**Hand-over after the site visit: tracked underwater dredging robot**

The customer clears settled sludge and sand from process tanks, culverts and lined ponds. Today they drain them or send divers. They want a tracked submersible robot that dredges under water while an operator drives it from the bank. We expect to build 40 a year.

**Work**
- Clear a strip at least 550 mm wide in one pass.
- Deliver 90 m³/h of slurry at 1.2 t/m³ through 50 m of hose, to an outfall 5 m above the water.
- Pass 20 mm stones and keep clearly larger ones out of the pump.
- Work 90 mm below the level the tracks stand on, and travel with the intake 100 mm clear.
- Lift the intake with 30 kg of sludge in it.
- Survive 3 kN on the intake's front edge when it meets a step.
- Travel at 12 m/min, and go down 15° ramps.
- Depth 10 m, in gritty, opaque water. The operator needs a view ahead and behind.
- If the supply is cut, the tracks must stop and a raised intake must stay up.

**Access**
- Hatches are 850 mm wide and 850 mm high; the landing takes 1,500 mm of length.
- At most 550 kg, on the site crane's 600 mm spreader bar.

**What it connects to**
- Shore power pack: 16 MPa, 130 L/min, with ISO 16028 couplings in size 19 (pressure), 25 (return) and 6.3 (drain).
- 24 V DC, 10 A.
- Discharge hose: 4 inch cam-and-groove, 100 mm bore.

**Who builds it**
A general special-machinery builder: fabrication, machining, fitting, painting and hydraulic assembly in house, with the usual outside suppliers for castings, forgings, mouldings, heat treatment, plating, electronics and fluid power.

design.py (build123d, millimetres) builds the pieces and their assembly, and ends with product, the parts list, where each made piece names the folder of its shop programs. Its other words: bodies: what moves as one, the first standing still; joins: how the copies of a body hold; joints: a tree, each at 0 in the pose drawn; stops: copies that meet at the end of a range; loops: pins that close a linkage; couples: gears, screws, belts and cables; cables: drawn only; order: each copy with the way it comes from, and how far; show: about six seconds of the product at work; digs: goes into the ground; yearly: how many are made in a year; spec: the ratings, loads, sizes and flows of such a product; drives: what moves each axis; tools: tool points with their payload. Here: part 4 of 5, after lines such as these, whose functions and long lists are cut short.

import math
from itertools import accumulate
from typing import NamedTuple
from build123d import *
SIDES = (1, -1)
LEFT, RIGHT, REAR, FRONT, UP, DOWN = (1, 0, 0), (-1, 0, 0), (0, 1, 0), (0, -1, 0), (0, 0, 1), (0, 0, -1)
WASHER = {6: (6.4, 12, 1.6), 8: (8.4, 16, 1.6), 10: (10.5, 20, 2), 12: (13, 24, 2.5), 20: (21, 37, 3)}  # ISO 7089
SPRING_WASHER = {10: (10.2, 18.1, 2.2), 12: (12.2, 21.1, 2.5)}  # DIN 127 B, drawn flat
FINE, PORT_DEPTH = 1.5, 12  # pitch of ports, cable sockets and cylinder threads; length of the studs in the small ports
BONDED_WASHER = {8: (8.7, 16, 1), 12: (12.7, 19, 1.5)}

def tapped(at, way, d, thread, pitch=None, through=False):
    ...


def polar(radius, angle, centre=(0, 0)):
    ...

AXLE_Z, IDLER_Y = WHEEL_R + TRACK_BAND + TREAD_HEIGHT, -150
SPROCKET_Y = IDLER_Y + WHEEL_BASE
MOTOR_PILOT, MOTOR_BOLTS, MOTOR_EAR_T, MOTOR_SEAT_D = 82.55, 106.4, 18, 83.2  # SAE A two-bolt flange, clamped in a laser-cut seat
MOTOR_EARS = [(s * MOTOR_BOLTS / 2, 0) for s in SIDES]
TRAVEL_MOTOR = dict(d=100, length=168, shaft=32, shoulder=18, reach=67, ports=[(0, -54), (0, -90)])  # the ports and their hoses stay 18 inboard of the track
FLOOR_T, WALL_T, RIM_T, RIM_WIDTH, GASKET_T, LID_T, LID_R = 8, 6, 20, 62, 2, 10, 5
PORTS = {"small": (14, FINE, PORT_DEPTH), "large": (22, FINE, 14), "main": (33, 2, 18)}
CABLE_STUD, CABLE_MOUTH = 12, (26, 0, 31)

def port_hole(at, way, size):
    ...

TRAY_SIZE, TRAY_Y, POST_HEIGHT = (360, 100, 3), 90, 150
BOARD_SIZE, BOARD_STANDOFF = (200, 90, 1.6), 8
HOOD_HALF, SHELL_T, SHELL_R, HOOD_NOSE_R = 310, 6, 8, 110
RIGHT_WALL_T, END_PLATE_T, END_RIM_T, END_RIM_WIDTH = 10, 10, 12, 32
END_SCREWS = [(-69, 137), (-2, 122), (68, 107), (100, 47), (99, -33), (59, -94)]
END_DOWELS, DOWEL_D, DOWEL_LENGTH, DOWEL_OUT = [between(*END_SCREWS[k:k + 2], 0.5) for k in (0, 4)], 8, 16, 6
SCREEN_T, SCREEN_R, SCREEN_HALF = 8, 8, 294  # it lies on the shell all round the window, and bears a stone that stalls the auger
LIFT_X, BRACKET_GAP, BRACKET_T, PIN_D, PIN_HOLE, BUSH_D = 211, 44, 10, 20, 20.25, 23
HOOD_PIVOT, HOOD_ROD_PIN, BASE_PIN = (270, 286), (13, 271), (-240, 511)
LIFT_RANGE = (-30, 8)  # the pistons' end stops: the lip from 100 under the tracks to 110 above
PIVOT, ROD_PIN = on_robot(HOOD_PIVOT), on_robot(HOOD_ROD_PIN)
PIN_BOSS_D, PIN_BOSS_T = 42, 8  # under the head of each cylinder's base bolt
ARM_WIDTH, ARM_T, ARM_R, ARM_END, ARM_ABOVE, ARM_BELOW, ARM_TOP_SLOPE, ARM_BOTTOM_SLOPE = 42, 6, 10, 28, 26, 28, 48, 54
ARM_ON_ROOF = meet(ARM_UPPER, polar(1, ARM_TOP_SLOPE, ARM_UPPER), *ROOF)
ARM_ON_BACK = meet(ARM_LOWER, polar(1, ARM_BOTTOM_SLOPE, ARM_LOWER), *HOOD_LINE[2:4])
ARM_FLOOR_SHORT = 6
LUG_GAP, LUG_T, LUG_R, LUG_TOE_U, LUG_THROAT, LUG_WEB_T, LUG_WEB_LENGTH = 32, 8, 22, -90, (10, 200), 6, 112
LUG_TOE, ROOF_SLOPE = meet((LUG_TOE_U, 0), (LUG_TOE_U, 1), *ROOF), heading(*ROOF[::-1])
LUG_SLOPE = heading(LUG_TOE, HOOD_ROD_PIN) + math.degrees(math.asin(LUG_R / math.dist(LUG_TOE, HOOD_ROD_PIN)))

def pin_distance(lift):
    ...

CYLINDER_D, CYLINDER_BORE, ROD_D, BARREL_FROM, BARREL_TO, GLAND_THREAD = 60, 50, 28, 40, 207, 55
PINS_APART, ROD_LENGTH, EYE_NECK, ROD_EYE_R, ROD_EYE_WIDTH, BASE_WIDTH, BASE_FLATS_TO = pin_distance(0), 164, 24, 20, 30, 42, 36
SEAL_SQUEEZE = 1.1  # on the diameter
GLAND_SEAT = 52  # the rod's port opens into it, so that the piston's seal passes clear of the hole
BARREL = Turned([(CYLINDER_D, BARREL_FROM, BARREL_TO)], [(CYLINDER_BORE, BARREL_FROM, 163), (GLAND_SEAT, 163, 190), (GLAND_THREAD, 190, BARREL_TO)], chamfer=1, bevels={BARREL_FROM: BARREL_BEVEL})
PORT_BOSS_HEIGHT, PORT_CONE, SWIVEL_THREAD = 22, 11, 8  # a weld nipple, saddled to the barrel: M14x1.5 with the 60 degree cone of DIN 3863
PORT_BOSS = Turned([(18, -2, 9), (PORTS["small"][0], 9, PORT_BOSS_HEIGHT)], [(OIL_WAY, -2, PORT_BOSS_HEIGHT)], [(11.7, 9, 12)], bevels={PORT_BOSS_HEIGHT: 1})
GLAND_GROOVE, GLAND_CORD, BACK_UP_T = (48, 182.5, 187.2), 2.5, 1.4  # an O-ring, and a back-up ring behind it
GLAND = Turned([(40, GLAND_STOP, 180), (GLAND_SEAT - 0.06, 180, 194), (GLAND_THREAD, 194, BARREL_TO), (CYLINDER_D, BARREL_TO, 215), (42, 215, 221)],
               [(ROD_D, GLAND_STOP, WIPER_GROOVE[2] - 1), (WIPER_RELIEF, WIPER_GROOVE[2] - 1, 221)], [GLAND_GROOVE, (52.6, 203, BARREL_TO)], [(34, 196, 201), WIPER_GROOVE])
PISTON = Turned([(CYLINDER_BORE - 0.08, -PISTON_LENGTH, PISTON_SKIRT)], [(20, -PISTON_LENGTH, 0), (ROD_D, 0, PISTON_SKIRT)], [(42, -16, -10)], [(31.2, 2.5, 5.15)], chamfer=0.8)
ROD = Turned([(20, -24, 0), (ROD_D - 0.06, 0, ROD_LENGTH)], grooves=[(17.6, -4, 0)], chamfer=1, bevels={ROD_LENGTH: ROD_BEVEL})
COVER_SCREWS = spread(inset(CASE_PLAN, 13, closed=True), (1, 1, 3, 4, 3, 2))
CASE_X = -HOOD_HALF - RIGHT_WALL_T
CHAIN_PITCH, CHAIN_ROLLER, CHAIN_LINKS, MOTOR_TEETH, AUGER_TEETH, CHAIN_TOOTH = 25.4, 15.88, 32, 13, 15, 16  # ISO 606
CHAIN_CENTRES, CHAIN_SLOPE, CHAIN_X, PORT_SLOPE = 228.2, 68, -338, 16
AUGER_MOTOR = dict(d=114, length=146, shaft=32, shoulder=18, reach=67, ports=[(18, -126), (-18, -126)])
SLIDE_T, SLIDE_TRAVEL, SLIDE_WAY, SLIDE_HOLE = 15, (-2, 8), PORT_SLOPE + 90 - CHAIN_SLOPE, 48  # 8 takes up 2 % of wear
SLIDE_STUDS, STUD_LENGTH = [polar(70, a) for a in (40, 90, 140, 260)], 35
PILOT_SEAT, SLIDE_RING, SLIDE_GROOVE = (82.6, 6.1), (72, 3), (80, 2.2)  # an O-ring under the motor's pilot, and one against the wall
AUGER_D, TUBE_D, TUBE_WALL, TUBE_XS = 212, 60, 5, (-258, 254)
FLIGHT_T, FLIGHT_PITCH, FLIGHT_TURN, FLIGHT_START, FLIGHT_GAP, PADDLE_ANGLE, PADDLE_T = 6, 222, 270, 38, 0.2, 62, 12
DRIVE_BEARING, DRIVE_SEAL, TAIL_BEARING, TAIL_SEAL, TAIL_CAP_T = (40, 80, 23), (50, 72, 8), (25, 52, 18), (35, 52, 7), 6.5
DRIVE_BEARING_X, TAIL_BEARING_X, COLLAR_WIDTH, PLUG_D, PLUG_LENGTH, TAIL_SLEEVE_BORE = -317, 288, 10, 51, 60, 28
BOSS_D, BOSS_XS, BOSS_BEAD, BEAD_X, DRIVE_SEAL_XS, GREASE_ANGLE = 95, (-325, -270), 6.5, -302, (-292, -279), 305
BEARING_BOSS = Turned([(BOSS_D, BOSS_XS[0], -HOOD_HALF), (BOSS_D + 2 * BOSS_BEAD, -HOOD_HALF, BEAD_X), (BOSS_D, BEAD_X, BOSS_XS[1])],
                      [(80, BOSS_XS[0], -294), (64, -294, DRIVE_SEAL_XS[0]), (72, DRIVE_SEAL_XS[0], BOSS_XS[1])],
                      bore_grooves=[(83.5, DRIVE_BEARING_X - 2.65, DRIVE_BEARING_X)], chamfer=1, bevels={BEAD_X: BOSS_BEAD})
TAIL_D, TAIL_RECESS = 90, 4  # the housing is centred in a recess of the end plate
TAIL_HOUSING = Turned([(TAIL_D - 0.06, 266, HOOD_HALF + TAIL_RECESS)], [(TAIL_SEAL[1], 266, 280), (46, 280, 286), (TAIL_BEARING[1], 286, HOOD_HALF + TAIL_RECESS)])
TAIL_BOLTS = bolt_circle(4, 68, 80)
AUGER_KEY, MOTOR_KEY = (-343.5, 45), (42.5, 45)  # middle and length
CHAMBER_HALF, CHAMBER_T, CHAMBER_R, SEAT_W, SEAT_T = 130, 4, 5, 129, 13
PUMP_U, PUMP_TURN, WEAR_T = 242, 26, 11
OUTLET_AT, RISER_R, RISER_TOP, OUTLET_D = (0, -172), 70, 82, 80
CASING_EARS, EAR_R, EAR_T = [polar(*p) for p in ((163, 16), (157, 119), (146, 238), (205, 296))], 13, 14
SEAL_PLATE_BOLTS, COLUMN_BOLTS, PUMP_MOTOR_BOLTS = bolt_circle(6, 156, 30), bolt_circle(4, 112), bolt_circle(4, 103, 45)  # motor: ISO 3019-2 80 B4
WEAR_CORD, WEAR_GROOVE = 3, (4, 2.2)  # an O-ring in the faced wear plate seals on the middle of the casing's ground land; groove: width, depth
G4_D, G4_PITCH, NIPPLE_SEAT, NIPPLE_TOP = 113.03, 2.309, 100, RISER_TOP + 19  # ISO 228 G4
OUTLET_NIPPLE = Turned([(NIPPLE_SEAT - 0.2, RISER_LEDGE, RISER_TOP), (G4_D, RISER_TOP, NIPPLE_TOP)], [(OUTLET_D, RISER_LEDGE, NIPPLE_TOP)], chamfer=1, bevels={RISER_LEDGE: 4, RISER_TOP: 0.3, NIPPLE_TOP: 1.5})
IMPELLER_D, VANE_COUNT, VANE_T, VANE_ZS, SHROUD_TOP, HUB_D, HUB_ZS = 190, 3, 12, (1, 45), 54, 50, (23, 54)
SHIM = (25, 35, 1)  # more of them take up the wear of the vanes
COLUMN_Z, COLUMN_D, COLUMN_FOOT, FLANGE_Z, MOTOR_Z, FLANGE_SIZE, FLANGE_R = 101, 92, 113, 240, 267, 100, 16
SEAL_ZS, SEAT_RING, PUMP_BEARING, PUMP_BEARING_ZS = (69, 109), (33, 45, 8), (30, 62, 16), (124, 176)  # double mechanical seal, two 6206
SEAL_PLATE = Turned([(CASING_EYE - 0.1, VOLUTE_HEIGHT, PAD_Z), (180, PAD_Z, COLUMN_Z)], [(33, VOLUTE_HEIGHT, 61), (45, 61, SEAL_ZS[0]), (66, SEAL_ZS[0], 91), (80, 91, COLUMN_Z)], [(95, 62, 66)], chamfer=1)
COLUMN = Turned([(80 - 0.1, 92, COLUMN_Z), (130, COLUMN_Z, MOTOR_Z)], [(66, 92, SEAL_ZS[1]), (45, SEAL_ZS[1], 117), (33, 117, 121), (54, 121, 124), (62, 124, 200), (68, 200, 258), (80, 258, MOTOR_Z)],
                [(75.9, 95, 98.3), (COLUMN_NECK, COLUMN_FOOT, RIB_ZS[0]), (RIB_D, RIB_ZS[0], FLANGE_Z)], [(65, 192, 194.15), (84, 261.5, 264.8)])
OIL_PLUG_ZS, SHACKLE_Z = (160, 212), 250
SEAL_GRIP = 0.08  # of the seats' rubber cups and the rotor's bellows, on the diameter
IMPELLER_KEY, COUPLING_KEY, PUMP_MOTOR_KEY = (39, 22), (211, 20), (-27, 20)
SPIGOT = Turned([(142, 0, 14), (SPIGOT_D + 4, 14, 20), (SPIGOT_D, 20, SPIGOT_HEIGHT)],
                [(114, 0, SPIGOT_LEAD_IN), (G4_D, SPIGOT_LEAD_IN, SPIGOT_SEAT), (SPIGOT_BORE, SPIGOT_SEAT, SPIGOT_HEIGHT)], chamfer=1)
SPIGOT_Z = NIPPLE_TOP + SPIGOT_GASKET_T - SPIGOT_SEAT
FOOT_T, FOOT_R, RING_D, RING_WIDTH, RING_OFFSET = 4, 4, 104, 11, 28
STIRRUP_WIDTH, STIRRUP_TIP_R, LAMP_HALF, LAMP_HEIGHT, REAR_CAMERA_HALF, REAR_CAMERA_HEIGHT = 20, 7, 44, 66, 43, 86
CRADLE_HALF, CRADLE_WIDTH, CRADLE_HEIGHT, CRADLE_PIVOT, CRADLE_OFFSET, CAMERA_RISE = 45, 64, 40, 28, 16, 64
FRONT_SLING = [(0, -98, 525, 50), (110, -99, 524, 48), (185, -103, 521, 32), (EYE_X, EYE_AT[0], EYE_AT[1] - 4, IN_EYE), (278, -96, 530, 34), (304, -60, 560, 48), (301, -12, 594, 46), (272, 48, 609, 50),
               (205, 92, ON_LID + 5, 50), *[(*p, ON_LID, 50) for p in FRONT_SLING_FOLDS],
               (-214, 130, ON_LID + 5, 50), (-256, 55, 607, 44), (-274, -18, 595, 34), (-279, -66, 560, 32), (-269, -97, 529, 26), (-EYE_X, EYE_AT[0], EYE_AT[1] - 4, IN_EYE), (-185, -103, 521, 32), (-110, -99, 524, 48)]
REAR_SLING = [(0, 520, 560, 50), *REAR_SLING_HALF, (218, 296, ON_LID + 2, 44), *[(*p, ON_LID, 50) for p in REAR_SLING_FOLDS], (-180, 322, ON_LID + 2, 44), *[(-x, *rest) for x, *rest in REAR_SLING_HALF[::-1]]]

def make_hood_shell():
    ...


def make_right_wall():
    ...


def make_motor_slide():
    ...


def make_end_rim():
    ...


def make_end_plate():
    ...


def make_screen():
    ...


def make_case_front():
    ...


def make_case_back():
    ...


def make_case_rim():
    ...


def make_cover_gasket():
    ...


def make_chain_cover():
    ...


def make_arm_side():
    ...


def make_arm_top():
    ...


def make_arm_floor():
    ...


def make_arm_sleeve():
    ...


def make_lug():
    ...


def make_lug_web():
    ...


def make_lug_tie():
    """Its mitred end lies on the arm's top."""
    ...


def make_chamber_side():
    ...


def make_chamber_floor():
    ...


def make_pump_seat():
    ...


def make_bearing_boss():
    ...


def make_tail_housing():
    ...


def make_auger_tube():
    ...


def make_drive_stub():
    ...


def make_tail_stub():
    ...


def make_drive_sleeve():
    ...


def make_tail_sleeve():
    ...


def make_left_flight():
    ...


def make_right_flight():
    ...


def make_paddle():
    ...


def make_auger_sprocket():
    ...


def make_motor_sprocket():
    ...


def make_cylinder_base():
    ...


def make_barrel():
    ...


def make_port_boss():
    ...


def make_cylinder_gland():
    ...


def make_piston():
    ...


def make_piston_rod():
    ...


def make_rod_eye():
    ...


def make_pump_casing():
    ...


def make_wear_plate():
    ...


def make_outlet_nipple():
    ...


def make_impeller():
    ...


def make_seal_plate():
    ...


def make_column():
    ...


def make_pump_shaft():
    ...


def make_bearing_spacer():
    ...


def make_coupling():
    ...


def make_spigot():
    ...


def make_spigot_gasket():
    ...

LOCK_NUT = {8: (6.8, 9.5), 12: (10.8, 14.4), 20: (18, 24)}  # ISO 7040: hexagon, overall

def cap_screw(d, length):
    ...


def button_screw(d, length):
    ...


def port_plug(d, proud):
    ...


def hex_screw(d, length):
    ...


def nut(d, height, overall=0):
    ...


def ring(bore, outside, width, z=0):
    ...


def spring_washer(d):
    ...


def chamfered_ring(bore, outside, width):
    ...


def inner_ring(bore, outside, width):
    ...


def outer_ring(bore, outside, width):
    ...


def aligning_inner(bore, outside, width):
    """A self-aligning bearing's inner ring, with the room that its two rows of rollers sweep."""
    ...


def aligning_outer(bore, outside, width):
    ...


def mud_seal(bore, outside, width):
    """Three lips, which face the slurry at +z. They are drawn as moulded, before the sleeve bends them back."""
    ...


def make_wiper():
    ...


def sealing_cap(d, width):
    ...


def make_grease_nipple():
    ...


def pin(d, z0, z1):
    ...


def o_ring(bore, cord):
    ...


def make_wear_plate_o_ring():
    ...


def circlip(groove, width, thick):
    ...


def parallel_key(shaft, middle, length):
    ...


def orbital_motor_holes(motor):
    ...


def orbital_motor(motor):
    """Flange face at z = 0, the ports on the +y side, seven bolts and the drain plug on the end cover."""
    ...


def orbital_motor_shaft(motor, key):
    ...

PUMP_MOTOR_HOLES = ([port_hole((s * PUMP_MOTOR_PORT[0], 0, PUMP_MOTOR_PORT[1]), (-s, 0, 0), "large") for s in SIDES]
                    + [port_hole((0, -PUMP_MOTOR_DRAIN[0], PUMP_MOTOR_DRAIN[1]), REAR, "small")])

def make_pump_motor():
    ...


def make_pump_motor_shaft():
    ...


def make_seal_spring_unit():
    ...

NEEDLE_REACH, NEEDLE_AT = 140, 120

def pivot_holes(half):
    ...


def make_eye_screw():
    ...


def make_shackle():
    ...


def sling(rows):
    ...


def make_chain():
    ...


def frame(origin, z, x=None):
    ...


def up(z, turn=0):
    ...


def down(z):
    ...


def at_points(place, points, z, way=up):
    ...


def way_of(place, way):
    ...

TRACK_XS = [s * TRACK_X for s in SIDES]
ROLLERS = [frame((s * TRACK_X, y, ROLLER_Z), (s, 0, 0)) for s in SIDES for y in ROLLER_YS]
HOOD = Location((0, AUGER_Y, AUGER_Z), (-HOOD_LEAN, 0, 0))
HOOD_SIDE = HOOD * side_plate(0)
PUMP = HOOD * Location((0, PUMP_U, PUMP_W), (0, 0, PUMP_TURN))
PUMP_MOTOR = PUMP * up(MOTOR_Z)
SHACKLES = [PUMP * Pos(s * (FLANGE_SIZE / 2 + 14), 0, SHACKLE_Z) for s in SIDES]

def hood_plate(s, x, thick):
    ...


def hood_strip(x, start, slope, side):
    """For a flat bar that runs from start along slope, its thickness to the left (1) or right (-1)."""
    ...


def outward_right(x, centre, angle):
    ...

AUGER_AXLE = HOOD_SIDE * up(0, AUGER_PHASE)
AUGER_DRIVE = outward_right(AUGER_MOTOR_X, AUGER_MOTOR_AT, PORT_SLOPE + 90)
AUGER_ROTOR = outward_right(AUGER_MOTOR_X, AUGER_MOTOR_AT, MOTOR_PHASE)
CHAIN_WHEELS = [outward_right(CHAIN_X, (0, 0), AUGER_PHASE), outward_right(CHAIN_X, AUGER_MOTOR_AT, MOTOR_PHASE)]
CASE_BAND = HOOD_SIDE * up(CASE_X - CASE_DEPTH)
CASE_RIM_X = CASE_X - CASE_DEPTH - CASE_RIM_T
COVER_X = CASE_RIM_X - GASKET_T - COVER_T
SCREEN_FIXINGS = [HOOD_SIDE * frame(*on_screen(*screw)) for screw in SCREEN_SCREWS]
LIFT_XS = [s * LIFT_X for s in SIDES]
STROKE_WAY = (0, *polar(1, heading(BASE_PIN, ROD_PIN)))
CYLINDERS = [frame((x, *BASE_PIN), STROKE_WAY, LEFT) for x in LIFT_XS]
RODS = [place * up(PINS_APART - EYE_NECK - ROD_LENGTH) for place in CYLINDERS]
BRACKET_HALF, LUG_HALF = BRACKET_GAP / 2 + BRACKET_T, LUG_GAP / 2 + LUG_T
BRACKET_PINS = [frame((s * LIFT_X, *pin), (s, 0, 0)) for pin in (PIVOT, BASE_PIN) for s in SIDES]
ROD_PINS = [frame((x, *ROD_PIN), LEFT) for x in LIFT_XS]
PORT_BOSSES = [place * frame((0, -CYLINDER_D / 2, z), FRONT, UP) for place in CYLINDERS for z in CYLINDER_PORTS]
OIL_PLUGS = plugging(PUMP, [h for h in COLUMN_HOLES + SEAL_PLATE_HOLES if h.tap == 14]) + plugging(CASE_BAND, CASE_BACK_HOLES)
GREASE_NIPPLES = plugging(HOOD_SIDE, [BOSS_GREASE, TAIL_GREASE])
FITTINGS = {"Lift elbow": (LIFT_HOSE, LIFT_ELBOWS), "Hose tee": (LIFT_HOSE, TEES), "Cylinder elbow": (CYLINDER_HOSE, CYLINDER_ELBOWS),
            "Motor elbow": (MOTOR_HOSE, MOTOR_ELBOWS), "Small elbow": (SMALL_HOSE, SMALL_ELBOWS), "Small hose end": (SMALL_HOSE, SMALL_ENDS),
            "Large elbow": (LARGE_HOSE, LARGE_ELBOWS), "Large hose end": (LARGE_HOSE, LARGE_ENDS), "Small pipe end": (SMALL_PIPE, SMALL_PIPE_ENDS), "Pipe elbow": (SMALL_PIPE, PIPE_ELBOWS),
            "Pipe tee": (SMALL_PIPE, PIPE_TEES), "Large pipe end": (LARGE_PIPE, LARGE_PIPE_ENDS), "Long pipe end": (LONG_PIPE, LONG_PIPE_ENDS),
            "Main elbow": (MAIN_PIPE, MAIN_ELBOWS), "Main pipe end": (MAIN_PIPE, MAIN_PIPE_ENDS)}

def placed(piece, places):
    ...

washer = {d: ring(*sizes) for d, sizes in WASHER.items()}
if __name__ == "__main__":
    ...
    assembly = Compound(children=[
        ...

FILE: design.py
        *placed(sling(FRONT_SLING), [up(0)]),  # Front sling
        *placed(sling(REAR_SLING), [up(0)]),  # Rear sling

        *placed(make_hood_shell(), [HOOD_SIDE]),  # Hood shell
        *placed(make_right_wall(), [HOOD_SIDE * up(CASE_X)]),  # Right wall
        *placed(make_end_rim(), [HOOD_SIDE * up(HOOD_HALF - END_RIM_T)]),  # End rim
        *placed(pin(DOWEL_D, 0, DOWEL_LENGTH), at_points(HOOD_SIDE, END_DOWELS, HOOD_HALF + DOWEL_OUT - DOWEL_LENGTH)),  # End dowel
        *placed(make_end_plate(), [HOOD_SIDE * up(HOOD_HALF)]),  # End plate
        *placed(washer[12], at_points(HOOD_SIDE, END_SCREWS, HOOD_HALF + END_PLATE_T)),  # End plate washer
        *placed(spring_washer(12), at_points(HOOD_SIDE, END_SCREWS, HOOD_HALF + END_PLATE_T + WASHER[12][2])),  # End plate spring washer
        *placed(cap_screw(12, 30), at_points(HOOD_SIDE, END_SCREWS, HOOD_HALF + END_PLATE_T + WASHER[12][2] + SPRING_WASHER[12][2])),  # End plate screw
        *placed(make_tail_housing(), [HOOD_SIDE]),  # Tail housing
        *placed(washer[10], at_points(HOOD_SIDE, TAIL_BOLTS, HOOD_HALF + END_PLATE_T)),  # Housing washer
        *placed(spring_washer(10), at_points(HOOD_SIDE, TAIL_BOLTS, HOOD_HALF + END_PLATE_T + WASHER[10][2])),  # Housing spring washer
        *placed(hex_screw(10, 25), at_points(HOOD_SIDE, TAIL_BOLTS, HOOD_HALF + END_PLATE_T + WASHER[10][2] + SPRING_WASHER[10][2])),  # Housing bolt
        *placed(aligning_inner(*TAIL_BEARING), [HOOD_SIDE * up(TAIL_BEARING_X)]),  # Tail bearing inner
        *placed(aligning_outer(*TAIL_BEARING), [HOOD_SIDE * up(TAIL_BEARING_X)]),  # Tail bearing outer
        *placed(mud_seal(*TAIL_SEAL), [HOOD_SIDE * down(TAIL_HOUSING.bore[0][2] - k * TAIL_SEAL[2]) for k in range(2)]),  # Tail seal
        *placed(sealing_cap(TAIL_BEARING[1], TAIL_CAP_T), [HOOD_SIDE * up(HOOD_HALF + TAIL_RECESS - TAIL_CAP_T)]),  # Tail cap
        *placed(make_bearing_boss(), [HOOD_SIDE]),  # Bearing boss
        *placed(aligning_inner(*DRIVE_BEARING), [HOOD_SIDE * up(DRIVE_BEARING_X)]),  # Drive bearing inner
        *placed(aligning_outer(*DRIVE_BEARING), [HOOD_SIDE * up(DRIVE_BEARING_X)]),  # Drive bearing outer
        *placed(circlip(BEARING_BOSS.bore_grooves[0][0], 6, 2.5), [HOOD_SIDE * up(DRIVE_BEARING_X - 2.5)]),  # Drive circlip
        *placed(mud_seal(*DRIVE_SEAL), [HOOD_SIDE * up(x) for x in DRIVE_SEAL_XS]),  # Drive seal
        *placed(make_grease_nipple(), GREASE_NIPPLES),  # Grease nipple
        *placed(make_screen(), [HOOD_SIDE]),  # Screen
        *placed(washer[8], [p * up(SCREEN_T) for p in SCREEN_FIXINGS]),  # Screen washer
        *placed(button_screw(8, 30), [p * up(SCREEN_T + WASHER[8][2]) for p in SCREEN_FIXINGS]),  # Screen screw
        *placed(nut(8, *LOCK_NUT[8]), [p * down(-SHELL_T) for p in SCREEN_FIXINGS]),  # Screen nut
        *placed(make_case_front(), [CASE_BAND]),  # Case front
        *placed(make_case_back(), [CASE_BAND]),  # Case back
        *placed(make_case_rim(), [HOOD_SIDE * up(CASE_RIM_X)]),  # Case rim
        *placed(make_cover_gasket(), [HOOD_SIDE * up(CASE_RIM_X - GASKET_T)]),  # Cover gasket
        *placed(make_chain_cover(), [HOOD_SIDE * up(COVER_X)]),  # Chain cover
        *placed(ring(*BONDED_WASHER[8]), at_points(HOOD_SIDE, COVER_SCREWS, COVER_X, down)),  # Cover washer
        *placed(button_screw(8, 20), at_points(HOOD_SIDE, COVER_SCREWS, COVER_X - BONDED_WASHER[8][2], down)),  # Cover screw
        *placed(make_arm_side(), [hood_plate(s, x, ARM_T) for s in SIDES for x in (LIFT_X - ARM_WIDTH / 2, LIFT_X + ARM_WIDTH / 2 - ARM_T)]),  # Arm side
        *placed(make_arm_top(), [HOOD_SIDE * up(x) for x in LIFT_XS]),  # Arm top
        *placed(make_arm_floor(), [hood_strip(x, polar(ARM_FLOOR_SHORT - 1, ARM_BOTTOM_SLOPE, ARM_ON_BACK), ARM_BOTTOM_SLOPE, 1) for x in LIFT_XS]),  # Arm floor
        *placed(make_arm_sleeve(), BRACKET_PINS[:2]),  # Arm sleeve
        *placed(make_lug(), [hood_plate(s, x, LUG_T) for s in SIDES for x in (LIFT_X - LUG_HALF, LIFT_X + LUG_GAP / 2)]),  # Lug
        *placed(make_lug_web(), [hood_strip(x, polar(3, LUG_SLOPE, LUG_TOE), LUG_SLOPE, -1) for x in LIFT_XS]),  # Lug web
        *placed(make_lug_tie(), [HOOD_SIDE * Pos(*ARM_ON_ROOF) * up(x, ROOF_SLOPE) for x in LIFT_XS]),  # Lug tie
        *placed(make_chamber_side(), [hood_plate(s, CHAMBER_HALF, CHAMBER_T) for s in SIDES]),  # Chamber side
        *placed(make_chamber_floor(), [HOOD_SIDE]),  # Chamber floor
        *placed(make_pump_seat(), [HOOD * up(SEAT_W)]),  # Pump seat

        *placed(make_auger_tube(), [HOOD_SIDE]),  # Auger tube
        *placed(make_drive_stub(), [AUGER_AXLE]),  # Drive stub
        *placed(make_tail_stub(), [HOOD_SIDE]),  # Tail stub
        *placed(make_drive_sleeve(), [HOOD_SIDE]),  # Drive sleeve
        *placed(make_tail_sleeve(), [HOOD_SIDE]),  # Tail sleeve
        *placed(make_left_flight(), [HOOD_SIDE * up(FLIGHT_START, PADDLE_ANGLE)]),  # Left flight
        *placed(make_right_flight(), [outward_right(-FLIGHT_START, (0, 0), PADDLE_ANGLE)]),  # Right flight
        *placed(make_paddle(), [hood_strip(0, polar(TUBE_D / 2, PADDLE_ANGLE), PADDLE_ANGLE, -1) * up(-PADDLE_T / 2)]),  # Paddle
        *placed(parallel_key(40, *AUGER_KEY), [AUGER_AXLE]),  # Auger key
        *placed(make_auger_sprocket(), CHAIN_WHEELS[:1]),  # Auger sprocket
        *placed(make_motor_sprocket(), CHAIN_WHEELS[1:]),  # Motor sprocket
        *placed(make_chain(), [HOOD_SIDE * up(CHAIN_X - CHAIN_TOOTH)]),  # Chain
        *placed(make_motor_slide(), [AUGER_DRIVE]),  # Motor slide
        *placed(o_ring(*SLIDE_RING), [AUGER_DRIVE * up(z) for z in (PILOT_SEAT[1] + SLIDE_GROOVE[1] - SLIDE_RING[1] / 2, SLIDE_T - SLIDE_GROOVE[1] + SLIDE_RING[1] / 2)]),  # Slide O-ring
        *placed(pin(12, -RIGHT_WALL_T, STUD_LENGTH), at_points(AUGER_DRIVE, SLIDE_STUDS, SLIDE_T, down)),  # Slide stud
        *placed(washer[12], at_points(AUGER_DRIVE, SLIDE_STUDS, 0, down)),  # Slide washer
        *placed(nut(12, *LOCK_NUT[12]), at_points(AUGER_DRIVE, SLIDE_STUDS, -WASHER[12][2], down)),  # Slide nut
        *placed(hex_screw(12, 30), at_points(AUGER_DRIVE, MOTOR_EARS, -MOTOR_EAR_T, down)),  # Auger motor screw
        *placed(orbital_motor(AUGER_MOTOR), [AUGER_DRIVE]),  # Auger motor
        *placed(orbital_motor_shaft(AUGER_MOTOR, MOTOR_KEY), [AUGER_ROTOR]),  # Auger motor shaft
        *placed(parallel_key(32, *MOTOR_KEY), [AUGER_ROTOR]),  # Motor key

        *placed(make_cylinder_base(), CYLINDERS),  # Cylinder base
        *placed(make_barrel(), CYLINDERS),  # Barrel
        *placed(make_port_boss(), PORT_BOSSES),  # Port boss
        *placed(make_cylinder_gland(), CYLINDERS),  # Cylinder gland
        *placed(o_ring(GLAND_GROOVE[0], GLAND_CORD), [p * up((sum(GLAND_GROOVE[1:]) - BACK_UP_T) / 2) for p in CYLINDERS]),  # Gland O-ring
        *placed(ring(GLAND_GROOVE[0], GLAND_SEAT, BACK_UP_T), [p * up(GLAND_GROOVE[2] - BACK_UP_T) for p in CYLINDERS]),  # Back-up ring
        *placed(ring(ROD_D - SEAL_SQUEEZE, 34, 5), [p * up(GLAND.bore_grooves[0][1]) for p in CYLINDERS]),  # Rod seal
        *placed(make_wiper(), CYLINDERS),  # Wiper
        *placed(make_piston(), RODS),  # Piston
        *placed(ring(42, CYLINDER_BORE + SEAL_SQUEEZE, 6), [p * up(PISTON.grooves[0][1]) for p in RODS]),  # Piston seal
        *placed(o_ring(27, 2), [p * up(sum(PISTON.bore_grooves[0][1:]) / 2) for p in RODS]),  # Piston O-ring
        *placed(make_piston_rod(), RODS),  # Piston rod
        *placed(make_rod_eye(), [p * frame((0, 0, ROD_LENGTH + EYE_NECK), LEFT, DOWN) for p in RODS]),  # Rod eye
        *placed(ring(PIN_D + 0.1, BUSH_D, 40, -20), BRACKET_PINS),  # Pivot bush
        *placed(ring(PIN_D + 0.1, BUSH_D, 30, -15), ROD_PINS),  # Eye bush
        *placed(hex_screw(PIN_D, 110), [p * up(BRACKET_HALF) for p in BRACKET_PINS[:2]]),  # Pivot bolt
        *placed(hex_screw(PIN_D, 110), [p * up(BRACKET_HALF + PIN_BOSS_T) for p in BRACKET_PINS[2:]]),  # Base bolt
        *placed(hex_screw(PIN_D, 75), [p * up(LUG_HALF) for p in ROD_PINS]),  # Eye bolt
        *placed(washer[20], (pin_ends := [p * down(-BRACKET_HALF) for p in BRACKET_PINS] + [p * down(-LUG_HALF) for p in ROD_PINS])),  # Pivot washer
        *placed(nut(PIN_D, *LOCK_NUT[PIN_D]), [p * up(WASHER[20][2]) for p in pin_ends]),  # Pivot nut

        *placed(make_pump_casing(), [PUMP]),  # Pump casing
        *placed(make_wear_plate(), [PUMP * up(-WEAR_T)]),  # Wear plate
        *placed(make_wear_plate_o_ring(), [PUMP * up(WEAR_CORD / 2 - WEAR_GROOVE[1])]),  # Wear plate O-ring
        *placed(cap_screw(10, 40), at_points(PUMP, CASING_EARS, EAR_T)),  # Pump screw
        *placed(make_impeller(), [PUMP]),  # Impeller
        *placed(ring(*SHIM), [PUMP * up(HUB_ZS[1])]),  # Impeller shim
        *placed(make_pump_shaft(), [PUMP]),  # Pump shaft

        *placed(parallel_key(25, *IMPELLER_KEY), [PUMP]),  # Impeller key
        *placed(parallel_key(20, 0, COUPLING_KEY[1]), [PUMP * up(COUPLING_KEY[0]), PUMP_MOTOR * up(PUMP_MOTOR_KEY[0])]),  # Coupling key
        *placed(make_coupling(), [PUMP]),  # Coupling
        *placed(make_seal_plate(), [PUMP]),  # Seal plate
        *placed(o_ring(95, 3), [PUMP * up(sum(SEAL_PLATE.grooves[0][1:]) / 2)]),  # Casing O-ring
        *placed(cap_screw(10, 40), at_points(PUMP, SEAL_PLATE_BOLTS, COLUMN_Z)),  # Seal plate screw
        *placed(chamfered_ring(SEAT_RING[0], SEAT_RING[1] + SEAL_GRIP, SEAT_RING[2]), [PUMP * down(SEAL_ZS[0]), PUMP * up(SEAL_ZS[1])]),  # Seal seat
        *placed(make_seal_spring_unit(), [PUMP]),  # Seal rotor
        *placed(make_column(), [PUMP]),  # Column
        *placed(o_ring(76, 2.5), [PUMP * up(sum(COLUMN.grooves[0][1:]) / 2)]),  # Column O-ring
        *placed(cap_screw(10, 25), at_points(PUMP, COLUMN_BOLTS, COLUMN_FOOT)),  # Column screw
        *placed(inner_ring(*PUMP_BEARING), [PUMP * up(z) for z in PUMP_BEARING_ZS]),  # Pump bearing inner
        *placed(outer_ring(*PUMP_BEARING), [PUMP * up(z) for z in PUMP_BEARING_ZS]),  # Pump bearing outer
        *placed(make_bearing_spacer(), [PUMP]),  # Bearing spacer
        *placed(circlip(65, 5, 2), [PUMP * up(COLUMN.bore_grooves[0][1])]),  # Pump circlip
        *placed(port_plug(14, 5), OIL_PLUGS),  # Oil plug
        *placed(o_ring(79, 2.5), [PUMP * up(sum(COLUMN.bore_grooves[1][1:]) / 2)]),  # Motor O-ring
        *placed(make_pump_motor(), [PUMP_MOTOR]),  # Pump motor
        *placed(make_pump_motor_shaft(), [PUMP_MOTOR]),  # Pump motor shaft
        *placed(hex_screw(8, 25), at_points(PUMP_MOTOR, PUMP_MOTOR_BOLTS, 12)),  # Pump motor bolt
        *placed(make_eye_screw(), [PUMP * frame((s * FLANGE_SIZE / 2, 0, SHACKLE_Z), (s, 0, 0), UP) for s in SIDES]),  # Eye screw
        *placed(make_shackle(), SHACKLES),  # Shackle
        *placed(hex_screw(8, 40), [p * frame((0, -13, 0), FRONT) for p in SHACKLES]),  # Shackle bolt
        *placed(nut(8, *LOCK_NUT[8]), [p * frame((0, 13, 0), REAR) for p in SHACKLES]),  # Shackle nut
        *placed(make_outlet_nipple(), [PUMP * Pos(*OUTLET_AT)]),  # Outlet nipple
        *placed(make_spigot_gasket(), [PUMP * Pos(*OUTLET_AT, NIPPLE_TOP)]),  # Spigot gasket
        *placed(make_spigot(), [PUMP * Pos(*OUTLET_AT, SPIGOT_Z)]),  # Spigot
    ])


# ================================================================ the product
def copies(name, first, last=None):
    return [f"{name}-{k}" for k in range(first, (last or first) + 1)]


def each(number, *names):
    return [f"{name}-{number}" for name in names]


def ends(*lines):
    """The copies of the hose and pipe ends on these lines."""
    return [f"{piece}-{list(places).index(line) + 1}" for line in lines for piece, (_, places) in FITTINGS.items() if line in places]


def made(material, finish, *names):
    return {name: {"folder": name.lower().replace(" ", "_"), "material": material, "finish": finish} for name in names}


def bought(code, *names, **more):
    return {name: {"bought": code, **more} for name in names}


def male(d, length, pitch=FINE, start=0):
    return {"male": True, "d": d, "pitch": pitch, "from": [0, 0, -start], "to": [0, 0, -length]}


def stud(size):
    thread, pitch, length = PORTS[size]
    return [male(thread, length, pitch)]


def female(holes):
    return [{"male": False, "d": h.tap, "pitch": h.pitch, "from": h.at, "to": tuple(p + h.thread * v for p, v in zip(h.at, h.way))} for h in holes]


S355, C45, ALLOY, STAINLESS, ALUMINIUM, NBR, HARD = "structural steel S355", "steel C45", "alloy steel 42CrMo4", "stainless steel 304", "aluminium 6061-T6", "rubber NBR", "wear steel 450 HB"
BLACK, YELLOW, ORANGE, ZINC = "#17181a paint", "#f2b825 paint", "#e8552a paint", "zinc steel"
RUBBER = {"material": NBR, "finish": "black rubber"}
FITTING = {"material": "steel", "finish": ZINC}
ORBITAL = {"material": "cast iron", "finish": "#6f7175 paint"}
TRAVEL_UNIT = "hydraulic orbital motor 250 cc, SAE A flange, 32 mm shaft, M22x1.5 ports, high-pressure shaft seal for use without a drain line, 16 MPa, 540 N m"
AUGER_UNIT = "hydraulic orbital motor 200 cc, SAE A flange, 32 mm shaft, M22x1.5 ports, high-pressure shaft seal for use without a drain line, 16 MPa, 430 N m"
PUMP_UNIT = "hydraulic axial piston motor 32 cc, ISO 3019-2 80 B4 flange, 20 mm shaft, 16 MPa, 75 N m"
LAMP_UNIT, CAMERA_UNIT, REAR_UNIT = "underwater LED lamp IP68 12 V 6 W", "underwater camera IP68 12 V 5 W, balanced video, four emitters", "underwater camera IP68 12 V 2 W, balanced video"

pieces = {
    **made(S355, BLACK, "Deck", "Saddle", "Frame top", "Inner frame plate", "Outer frame plate", "Jack plate", "Fork guide", "Tie tube", "Guard stay", "Track guard", "Fork cheek", "Fork back",
           "End plate", "Tail housing", "Screen", "Chain cover", "Auger tube", "Tail stub", "Left flight", "Right flight", "Paddle",
           "Cylinder base", "Barrel", "Port boss", "Rod eye"),
    **made(C45, BLACK, "Roller", "Idler", "Drive stub"),
    **made(ALLOY, BLACK, "Sprocket hub"),
    **made("cast iron", BLACK, "Cylinder gland"),
    **made(HARD, BLACK, "Track sprocket"),
    **made(HARD, ORANGE, "Wear plate"),
    **made(C45, ZINC, "Roller axle", "Idler axle"),
    **made(S355, ZINC, "Manifold"),
    **made(ALLOY, "blackened steel", "Auger sprocket", "Motor sprocket", "Coupling"),
    **made(C45, "chrome", "Piston rod"),
    **made(S355, "steel", "Bearing spacer"),
    **made("cast iron", "cast iron", "Piston"),
    **made(S355, YELLOW, "Floor", "Front wall", "Rear wall", "Box rim", "Lid", "Outer bracket", "Inner bracket", "Pin boss", "Bracket cap", "Rear eye", "Small socket", "Large socket", "Main socket", "Valve plate"),
    **made(S355, ORANGE, "Hood shell", "Right wall", "Motor slide", "End rim", "Bearing boss", "Case front", "Case back", "Case rim", "Arm side", "Arm top", "Arm floor", "Arm sleeve",
           "Lug", "Lug web", "Lug tie", "Chamber side", "Chamber floor", "Pump seat", "Seal plate", "Column"),
    **made(ALLOY, ORANGE, "Outlet nipple"),
    **made(ALLOY, ORANGE, "Pump casing", "Impeller"),
    **made("stainless steel 420", "stainless steel", "Pump shaft", "Roller sleeve", "Idler sleeve", "Drive sleeve", "Tail sleeve"),
    **made(STAINLESS, "stainless steel", "End washer", "Fork shim", "Ring foot", "Lamp stirrup", "Camera stirrup", "Camera cradle"),
    **made(ALUMINIUM, "aluminium", "Spigot", "Tray"),
    **made(NBR, "black rubber", "Lid gasket", "Cover gasket", "Spigot gasket"),
    **made("FR4", "green plastic", "Driver board"),
    **bought("rubber track 150 x 72 x 25 links, steel cord", "Track", material="rubber NR", finish="black rubber", grams=13000),
    **bought("roller chain ISO 606 16B-1, 32 links", "Chain", material="steel", finish="blackened steel", grams=2200),
    **bought(TRAVEL_UNIT, "Travel motor", **ORBITAL, grams=9000, threads=female(orbital_motor_holes(TRAVEL_MOTOR))),
    **bought(TRAVEL_UNIT, "Travel motor shaft", material="steel", threads=female([tapped((0, 0, TRAVEL_MOTOR["reach"]), DOWN, 8, 17)])),
    **bought(AUGER_UNIT, "Auger motor", **ORBITAL, grams=8000, threads=female(orbital_motor_holes(AUGER_MOTOR))),
    **bought(AUGER_UNIT, "Auger motor shaft", material="steel", threads=female([tapped((0, 0, AUGER_MOTOR["reach"]), DOWN, 8, 17)])),
    **bought(PUMP_UNIT, "Pump motor", material="cast iron", finish="#c4c1ba paint", grams=6200, threads=female(PUMP_MOTOR_HOLES)),
    **bought(PUMP_UNIT, "Pump motor shaft", material="steel"),
    **bought("proportional solenoid valve 4/3, 16 L/min spool, P shut and A, B to tank at rest, ISO 4401-03, coils 24 V 0.8 A 20 ohm, 31.5 MPa", "Reversing valve",
             material="steel", finish="#3a4a66 paint", grams=2000),
    **bought("proportional solenoid valve 4/3, 4 L/min spool, 1.2 mm throttle insert in P, P shut and A, B to tank at rest, ISO 4401-03, coils 24 V 0.8 A 20 ohm, 31.5 MPa", "Travel valve",
             material="steel", finish="#3a4a66 paint", grams=2000),
    **bought("proportional solenoid valve 4/3, 4 L/min spool, 0.9 mm throttle insert in P, P shut and A, B to tank at rest, ISO 4401-03, coils 24 V 0.8 A 20 ohm, 31.5 MPa", "Lift valve",
             material="steel", finish="#3a4a66 paint", grams=2000),
    **bought("solenoid valve 4/2, P shut and A, B to tank at rest, ISO 4401-05, coil 24 V 30 W, 120 L/min, 31.5 MPa", "Pump valve", material="steel", finish="#3a4a66 paint", grams=4300),
    **bought("sandwich double counterbalance valve, pilot ratio 4.5, set to 9 MPa, ISO 4401-03, 31.5 MPa", "Counterbalance valve", **FITTING, grams=1400),
    **bought("sandwich cross-port relief valve, ISO 4401-03, set to 13 MPa", "Relief valve", **FITTING, grams=1500),
    **bought("sandwich flow regulator, ISO 4401-05, set to 72 L/min, 31.5 MPa", "Flow valve", **FITTING, grams=3000),
    **bought("sandwich double counterbalance valve, pilot ratio 4.5, relieving the rod side at 9 MPa and the base side at 6, ISO 4401-03, 31.5 MPa", "Holding valve", **FITTING, grams=1400),
    **bought("sandwich relief valve, A to T, ISO 4401-03, set to 5 MPa, 31.5 MPa", "Port relief valve", **FITTING, grams=1200),
    **bought("socket head stacking bolt M5 x 130, 12.9, from the bolt kit for ISO 4401-03 sandwich valves", "Lift valve screw", material="steel", finish="blackened steel", threads=[male(5, 130, 0.8, 108)]),
    **bought("in-line needle valve with free return, M14x1.5 on its nipple, 35 MPa", "Needle valve", material=STAINLESS, finish="stainless steel",
             threads=stud("small") + female([port_hole((0, 0, NEEDLE_REACH), DOWN, "small")])),
    **bought("crimped hose end DN6, 90 degrees, with swivel nut and adaptor M14x1.5, 35 MPa", "Lift elbow", **FITTING, threads=stud("small")),
    **bought("crimped hose end DN6, 90 degrees, with swivel nut M14x1.5 for a 60 degree cone, DIN 3863, 25 MPa", "Cylinder elbow", **FITTING,
             threads=female([tapped((0, 0, -SWIVEL_THREAD), UP, 14, SWIVEL_THREAD + 1, FINE)])),
    **bought("crimped hose end DN8, 90 degrees, with swivel nut and adaptor M22x1.5, 27.5 MPa", "Motor elbow", **FITTING, threads=stud("large")),
    **bought("swivel run tee M14x1.5 with two crimped hose ends DN6, 35 MPa", "Hose tee", **FITTING, threads=stud("small")),
    **bought("crimped hose end DN8, 90 degrees, with swivel nut and adaptor M14x1.5, 35 MPa", "Small elbow", **FITTING, threads=stud("small")),
    **bought("crimped hose end DN8 with swivel nut and adaptor M14x1.5, 35 MPa", "Small hose end", **FITTING, threads=stud("small")),
    **bought("crimped hose end DN12, 90 degrees, with swivel nut and adaptor M22x1.5, 27.5 MPa", "Large elbow", **FITTING, threads=stud("large")),
    **bought("crimped hose end DN12 with swivel nut and adaptor M22x1.5, 27.5 MPa", "Large hose end", **FITTING, threads=stud("large")),
    **bought("flat-face stud coupling ISO 8434-3 for 12 mm pipe, M14x1.5, 40 MPa", "Small pipe end", **FITTING, threads=stud("small")),
    **bought("flat-face adjustable stud elbow ISO 8434-3 for 12 mm pipe, M14x1.5, 40 MPa", "Pipe elbow", **FITTING, threads=stud("small")),
    **bought("flat-face adjustable run tee ISO 8434-3 for 12 mm pipe, M14x1.5, 40 MPa", "Pipe tee", **FITTING, threads=stud("small")),
    **bought("flat-face stud coupling ISO 8434-3 for 15 mm pipe, M22x1.5, 40 MPa", "Large pipe end", **FITTING, threads=stud("large")),
    **bought("long flat-face stud coupling ISO 8434-3 for 15 mm pipe, M22x1.5, 40 MPa", "Long pipe end", **FITTING, threads=stud("large")),
    **bought("flat-face adjustable stud elbow ISO 8434-3 for 25 mm pipe, M33x2, 31.5 MPa", "Main elbow", **FITTING, threads=stud("main")),
    **bought("flat-face stud coupling ISO 8434-3 for 25 mm pipe, M33x2, 40 MPa", "Main pipe end", **FITTING, threads=stud("main")),
    **bought("flat-face quick coupling ISO 16028 size 19, male half, M33x2, 25 MPa", "Tether coupling", **FITTING, threads=stud("main")),
    **bought("flat-face quick coupling ISO 16028 size 25, female half, M33x2, 20 MPa", "Return coupling", **FITTING, threads=stud("main")),
    **bought("flat-face quick coupling ISO 16028 size 6.3, male half, M14x1.5, 25 MPa", "Drain coupling", **FITTING, threads=stud("small")),
    **bought("subsea housing relief valve with bleed button, M33x2, opens at 0.3 bar, 110 L/min at 1 bar", "Vent valve", material="stainless steel 316", threads=stud("main")),
    **bought("socket plug DIN 906 M22x1.5", "Gallery plug", **FITTING, threads=[male(22, 10)]),
    **bought("socket plug DIN 906 M14x1.5", "Oil plug", material="steel", finish=ORANGE, threads=[male(14, 10)]),
    **bought("socket plug DIN 906 M14x1.5", "Drain plug", material="steel", finish=YELLOW, threads=[male(14, 10)]),
    **bought("keyed wet-mate bulkhead socket, 4 poles, 5 A, M16x1.5", "Cable socket", material="stainless steel 316", threads=[male(16, CABLE_STUD), male(16, -20, start=-7)]),
    **bought("keyed wet-mate angle plug, 4 poles, 5 A, with locking sleeve, moulded on its lead", "Cable plug", material="stainless steel 316", finish="black rubber", grams=40,
             threads=female([tapped((0, 0, 8), UP, 16, 12, FINE)])),
    **bought("keyed wet-mate bulkhead socket for the 24 V supply and signals, 12 poles, 10 A, M16x1.5", "Tether socket", material="stainless steel", finish="black rubber", grams=90, threads=[male(16, CABLE_STUD)]),
    **bought("optical leak probe for oil and water, 5 V, open collector", "Leak probe", material="stainless steel", grams=35),
    **bought("hexagon spacer M6 x 150, male and female", "Tray post", **FITTING, threads=[male(6, 10, 1), *female([tapped((0, 0, POST_HEIGHT), DOWN, 6, 13)])]),
    **bought("hexagon spacer M3 x 8, male and female", "Board standoff", material="brass", threads=[male(3, 5, 0.5), *female([tapped((0, 0, BOARD_STANDOFF), DOWN, 3, 6.5)])]),
    **bought(LAMP_UNIT, "Lamp", material=STAINLESS, finish="stainless steel", grams=750, threads=female(pivot_holes(LAMP_HALF - FOOT_T))),
    **bought(LAMP_UNIT, "Lamp window", material="glass", finish="#0c0f12 plastic"),
    **bought(LAMP_UNIT, "Lamp lens", material="glass", finish="#8a9090 plastic"),
    **bought(CAMERA_UNIT, "Front camera", material=STAINLESS, finish="stainless steel", grams=2600, threads=female(pivot_holes(CRADLE_HALF - FOOT_T))),
    **bought(CAMERA_UNIT, "Camera window", material="glass", finish="#0c0f12 plastic"),
    **bought(CAMERA_UNIT, "Camera lens", material="glass", finish="#30343a plastic"),
    **bought(CAMERA_UNIT, "Camera lens ring", "Camera emitter", material="aluminium", finish="aluminium"),
    **bought(REAR_UNIT, "Rear camera", material=STAINLESS, finish="stainless steel", grams=800, threads=female(pivot_holes(REAR_CAMERA_HALF - FOOT_T))),
    **bought(REAR_UNIT, "Rear camera window", material="glass", finish="#0c0f12 plastic"),
    **bought("BEARING 6003", "Roller bearing inner", "Roller bearing outer"),
    **bought("BEARING 6204", "Idler bearing inner", "Idler bearing outer"),
    **bought("spherical roller bearing 22205 25 x 52 x 18", "Tail bearing inner", "Tail bearing outer", material="bearing steel 100Cr6"),
    **bought("spherical roller bearing 22208 40 x 80 x 23", "Drive bearing inner", "Drive bearing outer", material="bearing steel 100Cr6"),
    **bought("ball bearing 6206 30 x 62 x 16", "Pump bearing inner", "Pump bearing outer", material="bearing steel 100Cr6"),
    **bought("triple-lip mud seal 22 x 35 x 7, stainless case, 3 bar", "Roller seal", **RUBBER),
    **bought("triple-lip mud seal 25 x 47 x 7, stainless case, 3 bar", "Idler seal", **RUBBER),
    **bought("triple-lip mud seal 35 x 52 x 7, stainless case, 3 bar", "Tail seal", **RUBBER),
    **bought("triple-lip mud seal 50 x 72 x 8, stainless case, 3 bar", "Drive seal", **RUBBER),
    **bought("sealing cap 52 x 6.5", "Tail cap", **RUBBER),
    **bought("grease nipple DIN 71412 A M6", "Grease nipple", material=STAINLESS, threads=[male(6, 5.5, 1)]),
    **bought("rod seal 28 x 34 x 5", "Rod seal", **RUBBER),
    **bought("wiper ISO 6195-A 28 x 36 x 5/8", "Wiper", **RUBBER),
    **bought("back-up ring 48 x 52 x 1.4, NBR 90 Shore", "Back-up ring", **RUBBER),
    **bought("piston seal 50 x 42 x 6", "Piston seal", **RUBBER),
    **bought("silicon carbide seat 45 x 8 in its rubber cup, for a 30 mm mechanical seal", "Seal seat", material="silicon carbide", finish="#3a3a3c plastic", grams=20),
    **bought("double mechanical seal 30 mm, rubber bellows, spring and two rotating faces", "Seal rotor", material=STAINLESS, grams=110),
    **bought("ORING 48x2.5", "Gland O-ring"), **bought("ORING 76x2.5", "Column O-ring"), **bought("ORING 95x3", "Casing O-ring"),
    **bought("ORING 27x2", "Piston O-ring"), **bought("ORING 79x2.5", "Motor O-ring"),
    **bought("O-ring 325 x 3, laid along the volute", "Wear plate O-ring", **RUBBER),
    **bought("ORING 72x3", "Slide O-ring"), **bought("ISO2338 8x16", "End dowel", finish="stainless steel"),
    **bought("stud DIN 938 M12 x 35, A4-80", "Slide stud", material="stainless steel 316", threads=[male(12, RIGHT_WALL_T, 1.75), male(12, -STUD_LENGTH, 1.75, -5)]),
    **bought("circlip DIN 472 80 x 2.5", "Drive circlip", material="spring steel", flexible=True),
    **bought("circlip DIN 472 62 x 2", "Pump circlip", material="spring steel", flexible=True),
    **bought("wrapped bronze bush ISO 3547 20 x 23 x 40", "Pivot bush", material="bronze"),
    **bought("wrapped bronze bush ISO 3547 20 x 23 x 30", "Eye bush", material="bronze"),
    **bought("parallel key DIN 6885 A 10 x 8 x 45", "Travel key", "Motor key", material="steel"),
    **bought("parallel key DIN 6885 A 12 x 8 x 45", "Auger key", material="steel"),
    **bought("parallel key DIN 6885 A 8 x 7 x 22", "Impeller key", material="steel"),
    **bought("parallel key DIN 6885 A 6 x 6 x 20", "Coupling key", material="steel"),
    **bought("hexagon bolt ISO 4014 M20 x 110, 10.9", "Pivot bolt", material="steel", finish="blackened steel", threads=[male(20, 110, 2.5, 64)]),
    **bought("hexagon bolt ISO 4014 M20 x 120, 10.9, cut to 110", "Base bolt", material="steel", finish="blackened steel", threads=[male(20, 110, 2.5, 74)]),
    **bought("hexagon bolt ISO 4014 M20 x 90, 10.9, cut to 75", "Eye bolt", material="steel", finish="blackened steel", threads=[male(20, 75, 2.5, 44)]),
    **bought("bonded sealing washer M12, 12.7 x 19 x 1.5", "Sealing washer", material=STAINLESS),
    **bought("bonded sealing washer M8, 8.7 x 16 x 1", "Cover washer", material=STAINLESS),
    **bought("eye screw M6 with collar", "Eye screw", material=STAINLESS, threads=[male(6, 8, 1)]),
    **bought("polyester webbing 50 mm, 1 t, sewn into a loop through its two eyes", "Front sling", "Rear sling", material="fabric", finish="#f1efe8 plastic"),
    **bought("long D shackle 8 mm", "Shackle", material=STAINLESS),
    **bought("ISO4762 M3x6", "Board screw"), **bought("ISO4762 M5x90", "Valve screw"), **bought("ISO4762 M6x130", "Pump valve screw"),
    **bought("ISO4762 M6x12", "Tray screw", "Probe screw"), **bought("ISO4762 M8x100", "Manifold screw"),
    **bought("ISO4762 M6x10", "Tilt screw", finish="stainless steel"), **bought("ISO4032 M6", "Tilt nut", finish="stainless steel"),
    **bought("ISO4026 M6x20", "Lamp stud", finish="stainless steel"), **bought("ISO4026 M6x25", "Camera stud", finish="stainless steel"),
    **bought("ISO4762 M8x16", "Guard screw", finish="blackened steel"), **bought("ISO7380 M8x30", "Screen screw", finish="blackened steel"), **bought("ISO4762 M8x20", "Lid screw", finish="blackened steel"),
    **bought("ISO4762 M8x25", "Foot screw", finish="blackened steel"), **bought("ISO4762 M10x25", "Column screw"), **bought("ISO4762 M10x35", "Sprocket screw"),
    **bought("ISO4762 M10x40", "Seal plate screw", "Pump screw"), **bought("ISO4762 M12x30", "End plate screw", finish="blackened steel"), **bought("ISO4762 M12x25", "Deck screw", finish="stainless steel"),
    **bought("ISO7380 M8x20", "Cover screw", finish="blackened steel"), **bought("shim ring DIN 988 25 x 35 x 1", "Impeller shim", material=STAINLESS),
    **bought("ISO4017 M8x20", "End screw", finish="stainless steel"), **bought("ISO4017 M8x25", "Pump motor bolt"), **bought("ISO4017 M8x40", "Shackle bolt", finish="stainless steel"),
    **bought("ISO4017 M10x25", "Roller screw", "Fork screw", "Housing bolt", finish="blackened steel"), **bought("ISO4017 M12x45", "Motor screw", finish="stainless steel"),
    **bought("ISO4017 M12x30", "Auger motor screw", finish="stainless steel"), **bought("ISO4017 M12x150", "Idler bolt"), **bought("ISO4017 M16x60", "Jack screw"), **bought("ISO4035 M16", "Jack nut"),
    **bought("ISO7040 M8", "Shackle nut", "Screen nut"), **bought("ISO7040 M12", "Idler nut", "Motor nut", "Slide nut"), **bought("ISO7040 M20", "Pivot nut"),
    **bought("ISO7089 M8", "Guard washer", "Screen washer"), **bought("ISO7089 M10", "Housing washer"), **bought("large washer ISO 7093 M10, 10.5 x 30 x 2.5", "Fork washer", **FITTING),
    **bought("spring washer DIN 127 B 12", "End plate spring washer", material="spring steel", finish="blackened steel"),
    **bought("spring washer DIN 127 B 10", "Housing spring washer", material="spring steel", finish="blackened steel"),
    **bought("shim washer 10.5 x 22 x 2, from a set of 0.5 to 3.5", "Roller shim", material=STAINLESS),
    **bought("ISO7089 M12", "Idler washer", "End plate washer", "Slide washer"), **bought("ISO7089 M20", "Pivot washer"),
}
for name, is_male, (d, z0, z1), pitch in (("Barrel", False, BARREL.bore[-1], FINE), ("Cylinder gland", True, GLAND.outside[2], FINE), ("Piston", False, PISTON.bore[0], FINE),
                                          ("Piston rod", True, ROD.outside[0], FINE), ("Port boss", True, PORT_BOSS.outside[1], FINE),
                                          ("Outlet nipple", True, OUTLET_NIPPLE.outside[1], G4_PITCH), ("Spigot", False, SPIGOT.bore[1], G4_PITCH)):
    pieces[name]["threads"] = [{"male": is_male, "d": d, "pitch": pitch, "from": [0, 0, z0], "to": [0, 0, z1]}]

SIDE_NAMES = {1: "left", 2: "right"}


def pair(name, k):
    return copies(name, 2 * k - 1, 2 * k)


PUMP_ENDS = ends("pump A motor", "pump B motor", "pump drain")
bodies = {
    "chassis": [],
    **{f"{side} sprocket": each(k, "Travel motor shaft", "Travel key", "Sprocket hub", "Track sprocket", "End washer", "End screw") + copies("Sprocket screw", 5 * k - 4, 5 * k) for k, side in SIDE_NAMES.items()},
    **{f"{side} idler": each(k, "Idler") + pair("Idler bearing outer", k) + pair("Idler seal", k) for k, side in SIDE_NAMES.items()},
    **{f"roller {k}": each(k, "Roller") + pair("Roller bearing outer", k) + pair("Roller seal", k) for k in range(1, 7)},
    "hood": each(1, "Hood shell", "Right wall", "End rim", "End plate", "Tail housing", "Tail bearing outer", "Bearing boss", "Drive bearing outer", "Drive circlip", "Screen", "Case front", "Case back",
                 "Case rim", "Cover gasket", "Chain cover", "Chamber floor", "Pump seat", "Chain", "Auger motor", "Pump casing", "Wear plate", "Seal plate", "Casing O-ring", "Column",
                 "Column O-ring", "Motor O-ring", "Motor slide", "Tail cap", "Bearing spacer", "Pump circlip", "Pump motor", "Wear plate O-ring", "Outlet nipple", "Spigot gasket", "Spigot")
    + [c for name in ("Tail seal", "Drive seal", "Arm top", "Arm floor", "Arm sleeve", "Lug web", "Lug tie", "Chamber side", "Pivot bush", "Eye bolt", "Seal seat", "Pump bearing outer", "Eye screw", "Shackle",
                      "Shackle bolt", "Shackle nut", "End dowel", "Grease nipple", "Slide O-ring", "Auger motor screw") for c in pair(name, 1)]
    + [c for name in ("Housing washer", "Housing spring washer", "Housing bolt", "Screen washer", "Screen screw", "Screen nut", "Arm side", "Lug", "Column screw", "Pump motor bolt",
                      "Slide stud", "Slide washer", "Slide nut") for c in copies(name, 1, 4)]
    + [c for name in ("End plate washer", "End plate spring washer", "End plate screw", "Seal plate screw") for c in copies(name, 1, 6)]
    + copies("Cover washer", 1, len(COVER_SCREWS)) + copies("Cover screw", 1, len(COVER_SCREWS)) + copies("Pump screw", 1, len(CASING_EARS)) + copies("Oil plug", 1, len(OIL_PLUGS))
    + pair("Pivot washer", 3) + pair("Pivot nut", 3) + PUMP_ENDS + ends("auger A motor", "auger B motor"),
    "auger": each(1, "Auger tube", "Drive stub", "Tail stub", "Drive sleeve", "Tail sleeve", "Left flight", "Right flight", "Paddle", "Auger key", "Auger sprocket", "Drive bearing inner", "Tail bearing inner") + each(3, "End washer", "End screw"),
    "auger motor": each(1, "Auger motor shaft", "Motor key", "Motor sprocket") + each(4, "End washer", "End screw"),
    "impeller": each(1, "Impeller", "Impeller shim", "Pump shaft", "Impeller key", "Coupling", "Seal rotor", "Pump motor shaft") + pair("Coupling key", 1) + pair("Pump bearing inner", 1) + each(5, "End washer", "End screw"),
    **{f"{side} barrel": each(k, "Cylinder base", "Barrel", "Cylinder gland", "Gland O-ring", "Back-up ring", "Rod seal", "Wiper") + pair("Port boss", k) + each(k + 2, "Pivot bush") + ends(f"{side} base", f"{side} rod")
       for k, side in SIDE_NAMES.items()},
    **{f"{side} rod": each(k, "Piston", "Piston seal", "Piston O-ring", "Piston rod", "Rod eye", "Eye bush") for k, side in SIDE_NAMES.items()},
}


def joined(how, firsts, seconds):
    return [[a, b, how] for a in firsts for b in seconds]


def fork_guides(k):
    """The outer one first."""
    return pair("Fork guide", k)[::SIDES[k - 1]]


def one_each(how, first, second, count):
    return [[f"{first}-{k}", f"{second}-{k}", how] for k in range(1, count + 1)]


WALLS, SHELL, TUBE = ["Front wall-1", "Rear wall-1"], ["Hood shell-1"], ["Auger tube-1"]
CASE_BANDS = each(1, "Case front", "Case back")
FRONT_SOCKET_COPIES, REAR_SOCKET_COPIES, FLOOR_SOCKET_COPIES = copies("Small socket", 1, 6) + pair("Large socket", 1), ["Small socket-7"] + copies("Main socket", 1, 3), copies("Small socket", 8, 11)
# Not in the list, simplified: screws and the piston and gland threads are set in medium threadlocker, and taper plugs and the slide's studs in sealant. Rubber gaskets are drawn
# as cut, and their screws are tightened until they have given a fifth. The pivot nuts are only run up snug, so that the cheeks do not pinch the eyes.
# The cases of mud seals, wrapped bushes and bearing rings that stand still are drawn at their nominal size, and bring their own oversize.
# Welds are MAG fillets, but for the stirrups (TIG) and the bevelled butts of barrels and rods; those of the box and the cylinders are tight, those of the arm sleeves dressed flush.
joins = [
    *joined("weld", pair("Saddle", 1), ["Deck-1", *pair("Frame top", 1)]), *joined("weld", ["Tie tube-1"], pair("Inner frame plate", 1)),
    *[join for k in (1, 2) for join in (
        *joined("weld", each(k, "Frame top"), each(k, "Inner frame plate", "Outer frame plate", "Jack plate") + pair("Guard stay", k)),
        *[[plate, guide, "weld"] for plate, guide in zip(each(k, "Outer frame plate", "Inner frame plate"), fork_guides(k))],
        *joined("weld", each(k, "Fork back"), pair("Fork cheek", k)),
        *joined("press", each(k, "Idler"), pair("Idler bearing outer", k) + pair("Idler seal", k)), *joined("press", each(k, "Idler axle"), pair("Idler bearing inner", k) + pair("Idler sleeve", k)),
        *joined("weld", each(k, "Outer bracket", "Inner bracket"), ["Front wall-1", f"Bracket cap-{k}"]), [*each(k, "Outer bracket", "Pin boss"), "weld"],
        *joined("weld", pair("Arm side", k), SHELL + each(k, "Arm top", "Arm floor", "Arm sleeve")), *joined("weld", pair("Lug", k), SHELL + each(k, "Lug web", "Lug tie")),
        *joined("weld", each(k, "Lug tie"), SHELL + each(k, "Arm top")), *[[lug, side, "weld"] for lug, side in zip(pair("Lug", k), pair("Arm side", k))],
        *joined("weld", each(k, "Barrel"), each(k, "Cylinder base") + pair("Port boss", k)), [f"Pivot bush-{k + 2}", f"Cylinder base-{k}", "press"])],
    *[join for k in range(1, 7) for join in (*joined("press", each(k, "Roller"), pair("Roller bearing outer", k) + pair("Roller seal", k)),
                                             *joined("press", each(k, "Roller axle"), pair("Roller bearing inner", k) + pair("Roller sleeve", k)))],
    *joined("weld", WALLS, each(1, "Floor", "Box rim")), [*WALLS, "weld"], *joined("weld", WALLS[:1], FRONT_SOCKET_COPIES), *joined("weld", WALLS[1:], REAR_SOCKET_COPIES + pair("Rear eye", 1)),
    *joined("weld", ["Floor-1"], FLOOR_SOCKET_COPIES + ["Valve plate-1"]),
    *joined("rests", ["Front sling-1"], ["Lid-1", *pair("Outer bracket", 1)]), *joined("rests", ["Rear sling-1"], ["Lid-1", *pair("Rear eye", 1)]),
    ["Ring foot-1", "Lamp stirrup-1", "weld"], ["Ring foot-2", "Camera stirrup-1", "weld"], ["Ring foot-3", "Lamp stirrup-2", "weld"],
    *joined("weld", SHELL, each(1, "Right wall", "End rim", "Chamber floor", "Pump seat") + pair("Chamber side", 1)),
    *joined("weld", pair("Chamber side", 1), each(1, "Chamber floor", "Pump seat")),
    ["Chamber floor-1", "Pump seat-1", "weld"], *joined("weld", CASE_BANDS, each(1, "Right wall", "Case rim")), [*CASE_BANDS, "weld"], ["Bearing boss-1", "Right wall-1", "weld"],
    ["Outlet nipple-1", "Pump casing-1", "weld"],
    *joined("weld", TUBE, each(1, "Drive stub", "Tail stub", "Left flight", "Right flight", "Paddle")),
    *one_each("weld", "Piston rod", "Rod eye", 2), *one_each("press", "Eye bush", "Rod eye", 2), *one_each("press", "Pivot bush", "Arm sleeve", 2),
    *joined("press", ["Bearing boss-1"], ["Drive bearing outer-1", *pair("Drive seal", 1)]), *joined("press", ["Drive stub-1"], each(1, "Drive bearing inner", "Drive sleeve")),
    *joined("press", ["Tail housing-1"], ["Tail cap-1", *pair("Tail seal", 1)]), *joined("press", ["Tail stub-1"], each(1, "Tail bearing inner", "Tail sleeve")),
    *joined("press", ["End rim-1"], pair("End dowel", 1)),
    *joined("press", ["Pump shaft-1"], ["Seal rotor-1", *pair("Pump bearing inner", 1)]), *joined("press", ["Column-1"], ["Seal seat-2", *pair("Pump bearing outer", 1)]), ["Seal plate-1", "Seal seat-1", "press"],
]


def hinge(name, on, at, axis=LEFT, moves=None, **more):
    return {"name": name, "type": "hinge", "on": on, "moves": moves or name, "at": at, "axis": axis, **more}


STROKE = [round(pin_distance(lift) - PINS_APART, 1) for lift in LIFT_RANGE[::-1]]

joints = [
    *[hinge(f"{side} sprocket", "chassis", (x, SPROCKET_Y, AXLE_Z)) for side, x in zip(SIDE_NAMES.values(), TRACK_XS)],
    *[hinge(f"{side} idler", "chassis", (x, IDLER_Y, AXLE_Z)) for side, x in zip(SIDE_NAMES.values(), TRACK_XS)],
    *[hinge(f"roller {k}", "chassis", tuple(place.position)) for k, place in enumerate(ROLLERS, 1)],
    hinge("lift", "chassis", (0, *PIVOT), RIGHT, "hood", range=LIFT_RANGE, holds_by=each(1, "Barrel", "Piston")),  # they stand on oil that the holding valve shuts in
    hinge("auger", "hood", tuple(HOOD.position)),
    hinge("auger motor", "hood", tuple(AUGER_DRIVE.position)),
    hinge("impeller", "hood", tuple(PUMP.position), way_of(HOOD, DOWN)),
    *[hinge(f"{side} barrel", "chassis", (x, *BASE_PIN), range=[-7, 22]) for side, x in zip(SIDE_NAMES.values(), LIFT_XS)],
    *[{"name": f"{side} rod", "type": "slide", "on": f"{side} barrel", "moves": f"{side} rod", "at": (x, *ROD_PIN), "axis": STROKE_WAY, "range": STROKE} for side, x in zip(SIDE_NAMES.values(), LIFT_XS)],
]


def put(names, way=None, travel=0, **more):
    return {"put": names if isinstance(names, list) else [names], **({"from": way, "travel": travel} if way else {}), **more}


def group(name, *steps):
    return {"group": name, "steps": list(steps)}


def back(way):
    return tuple(-v for v in way)
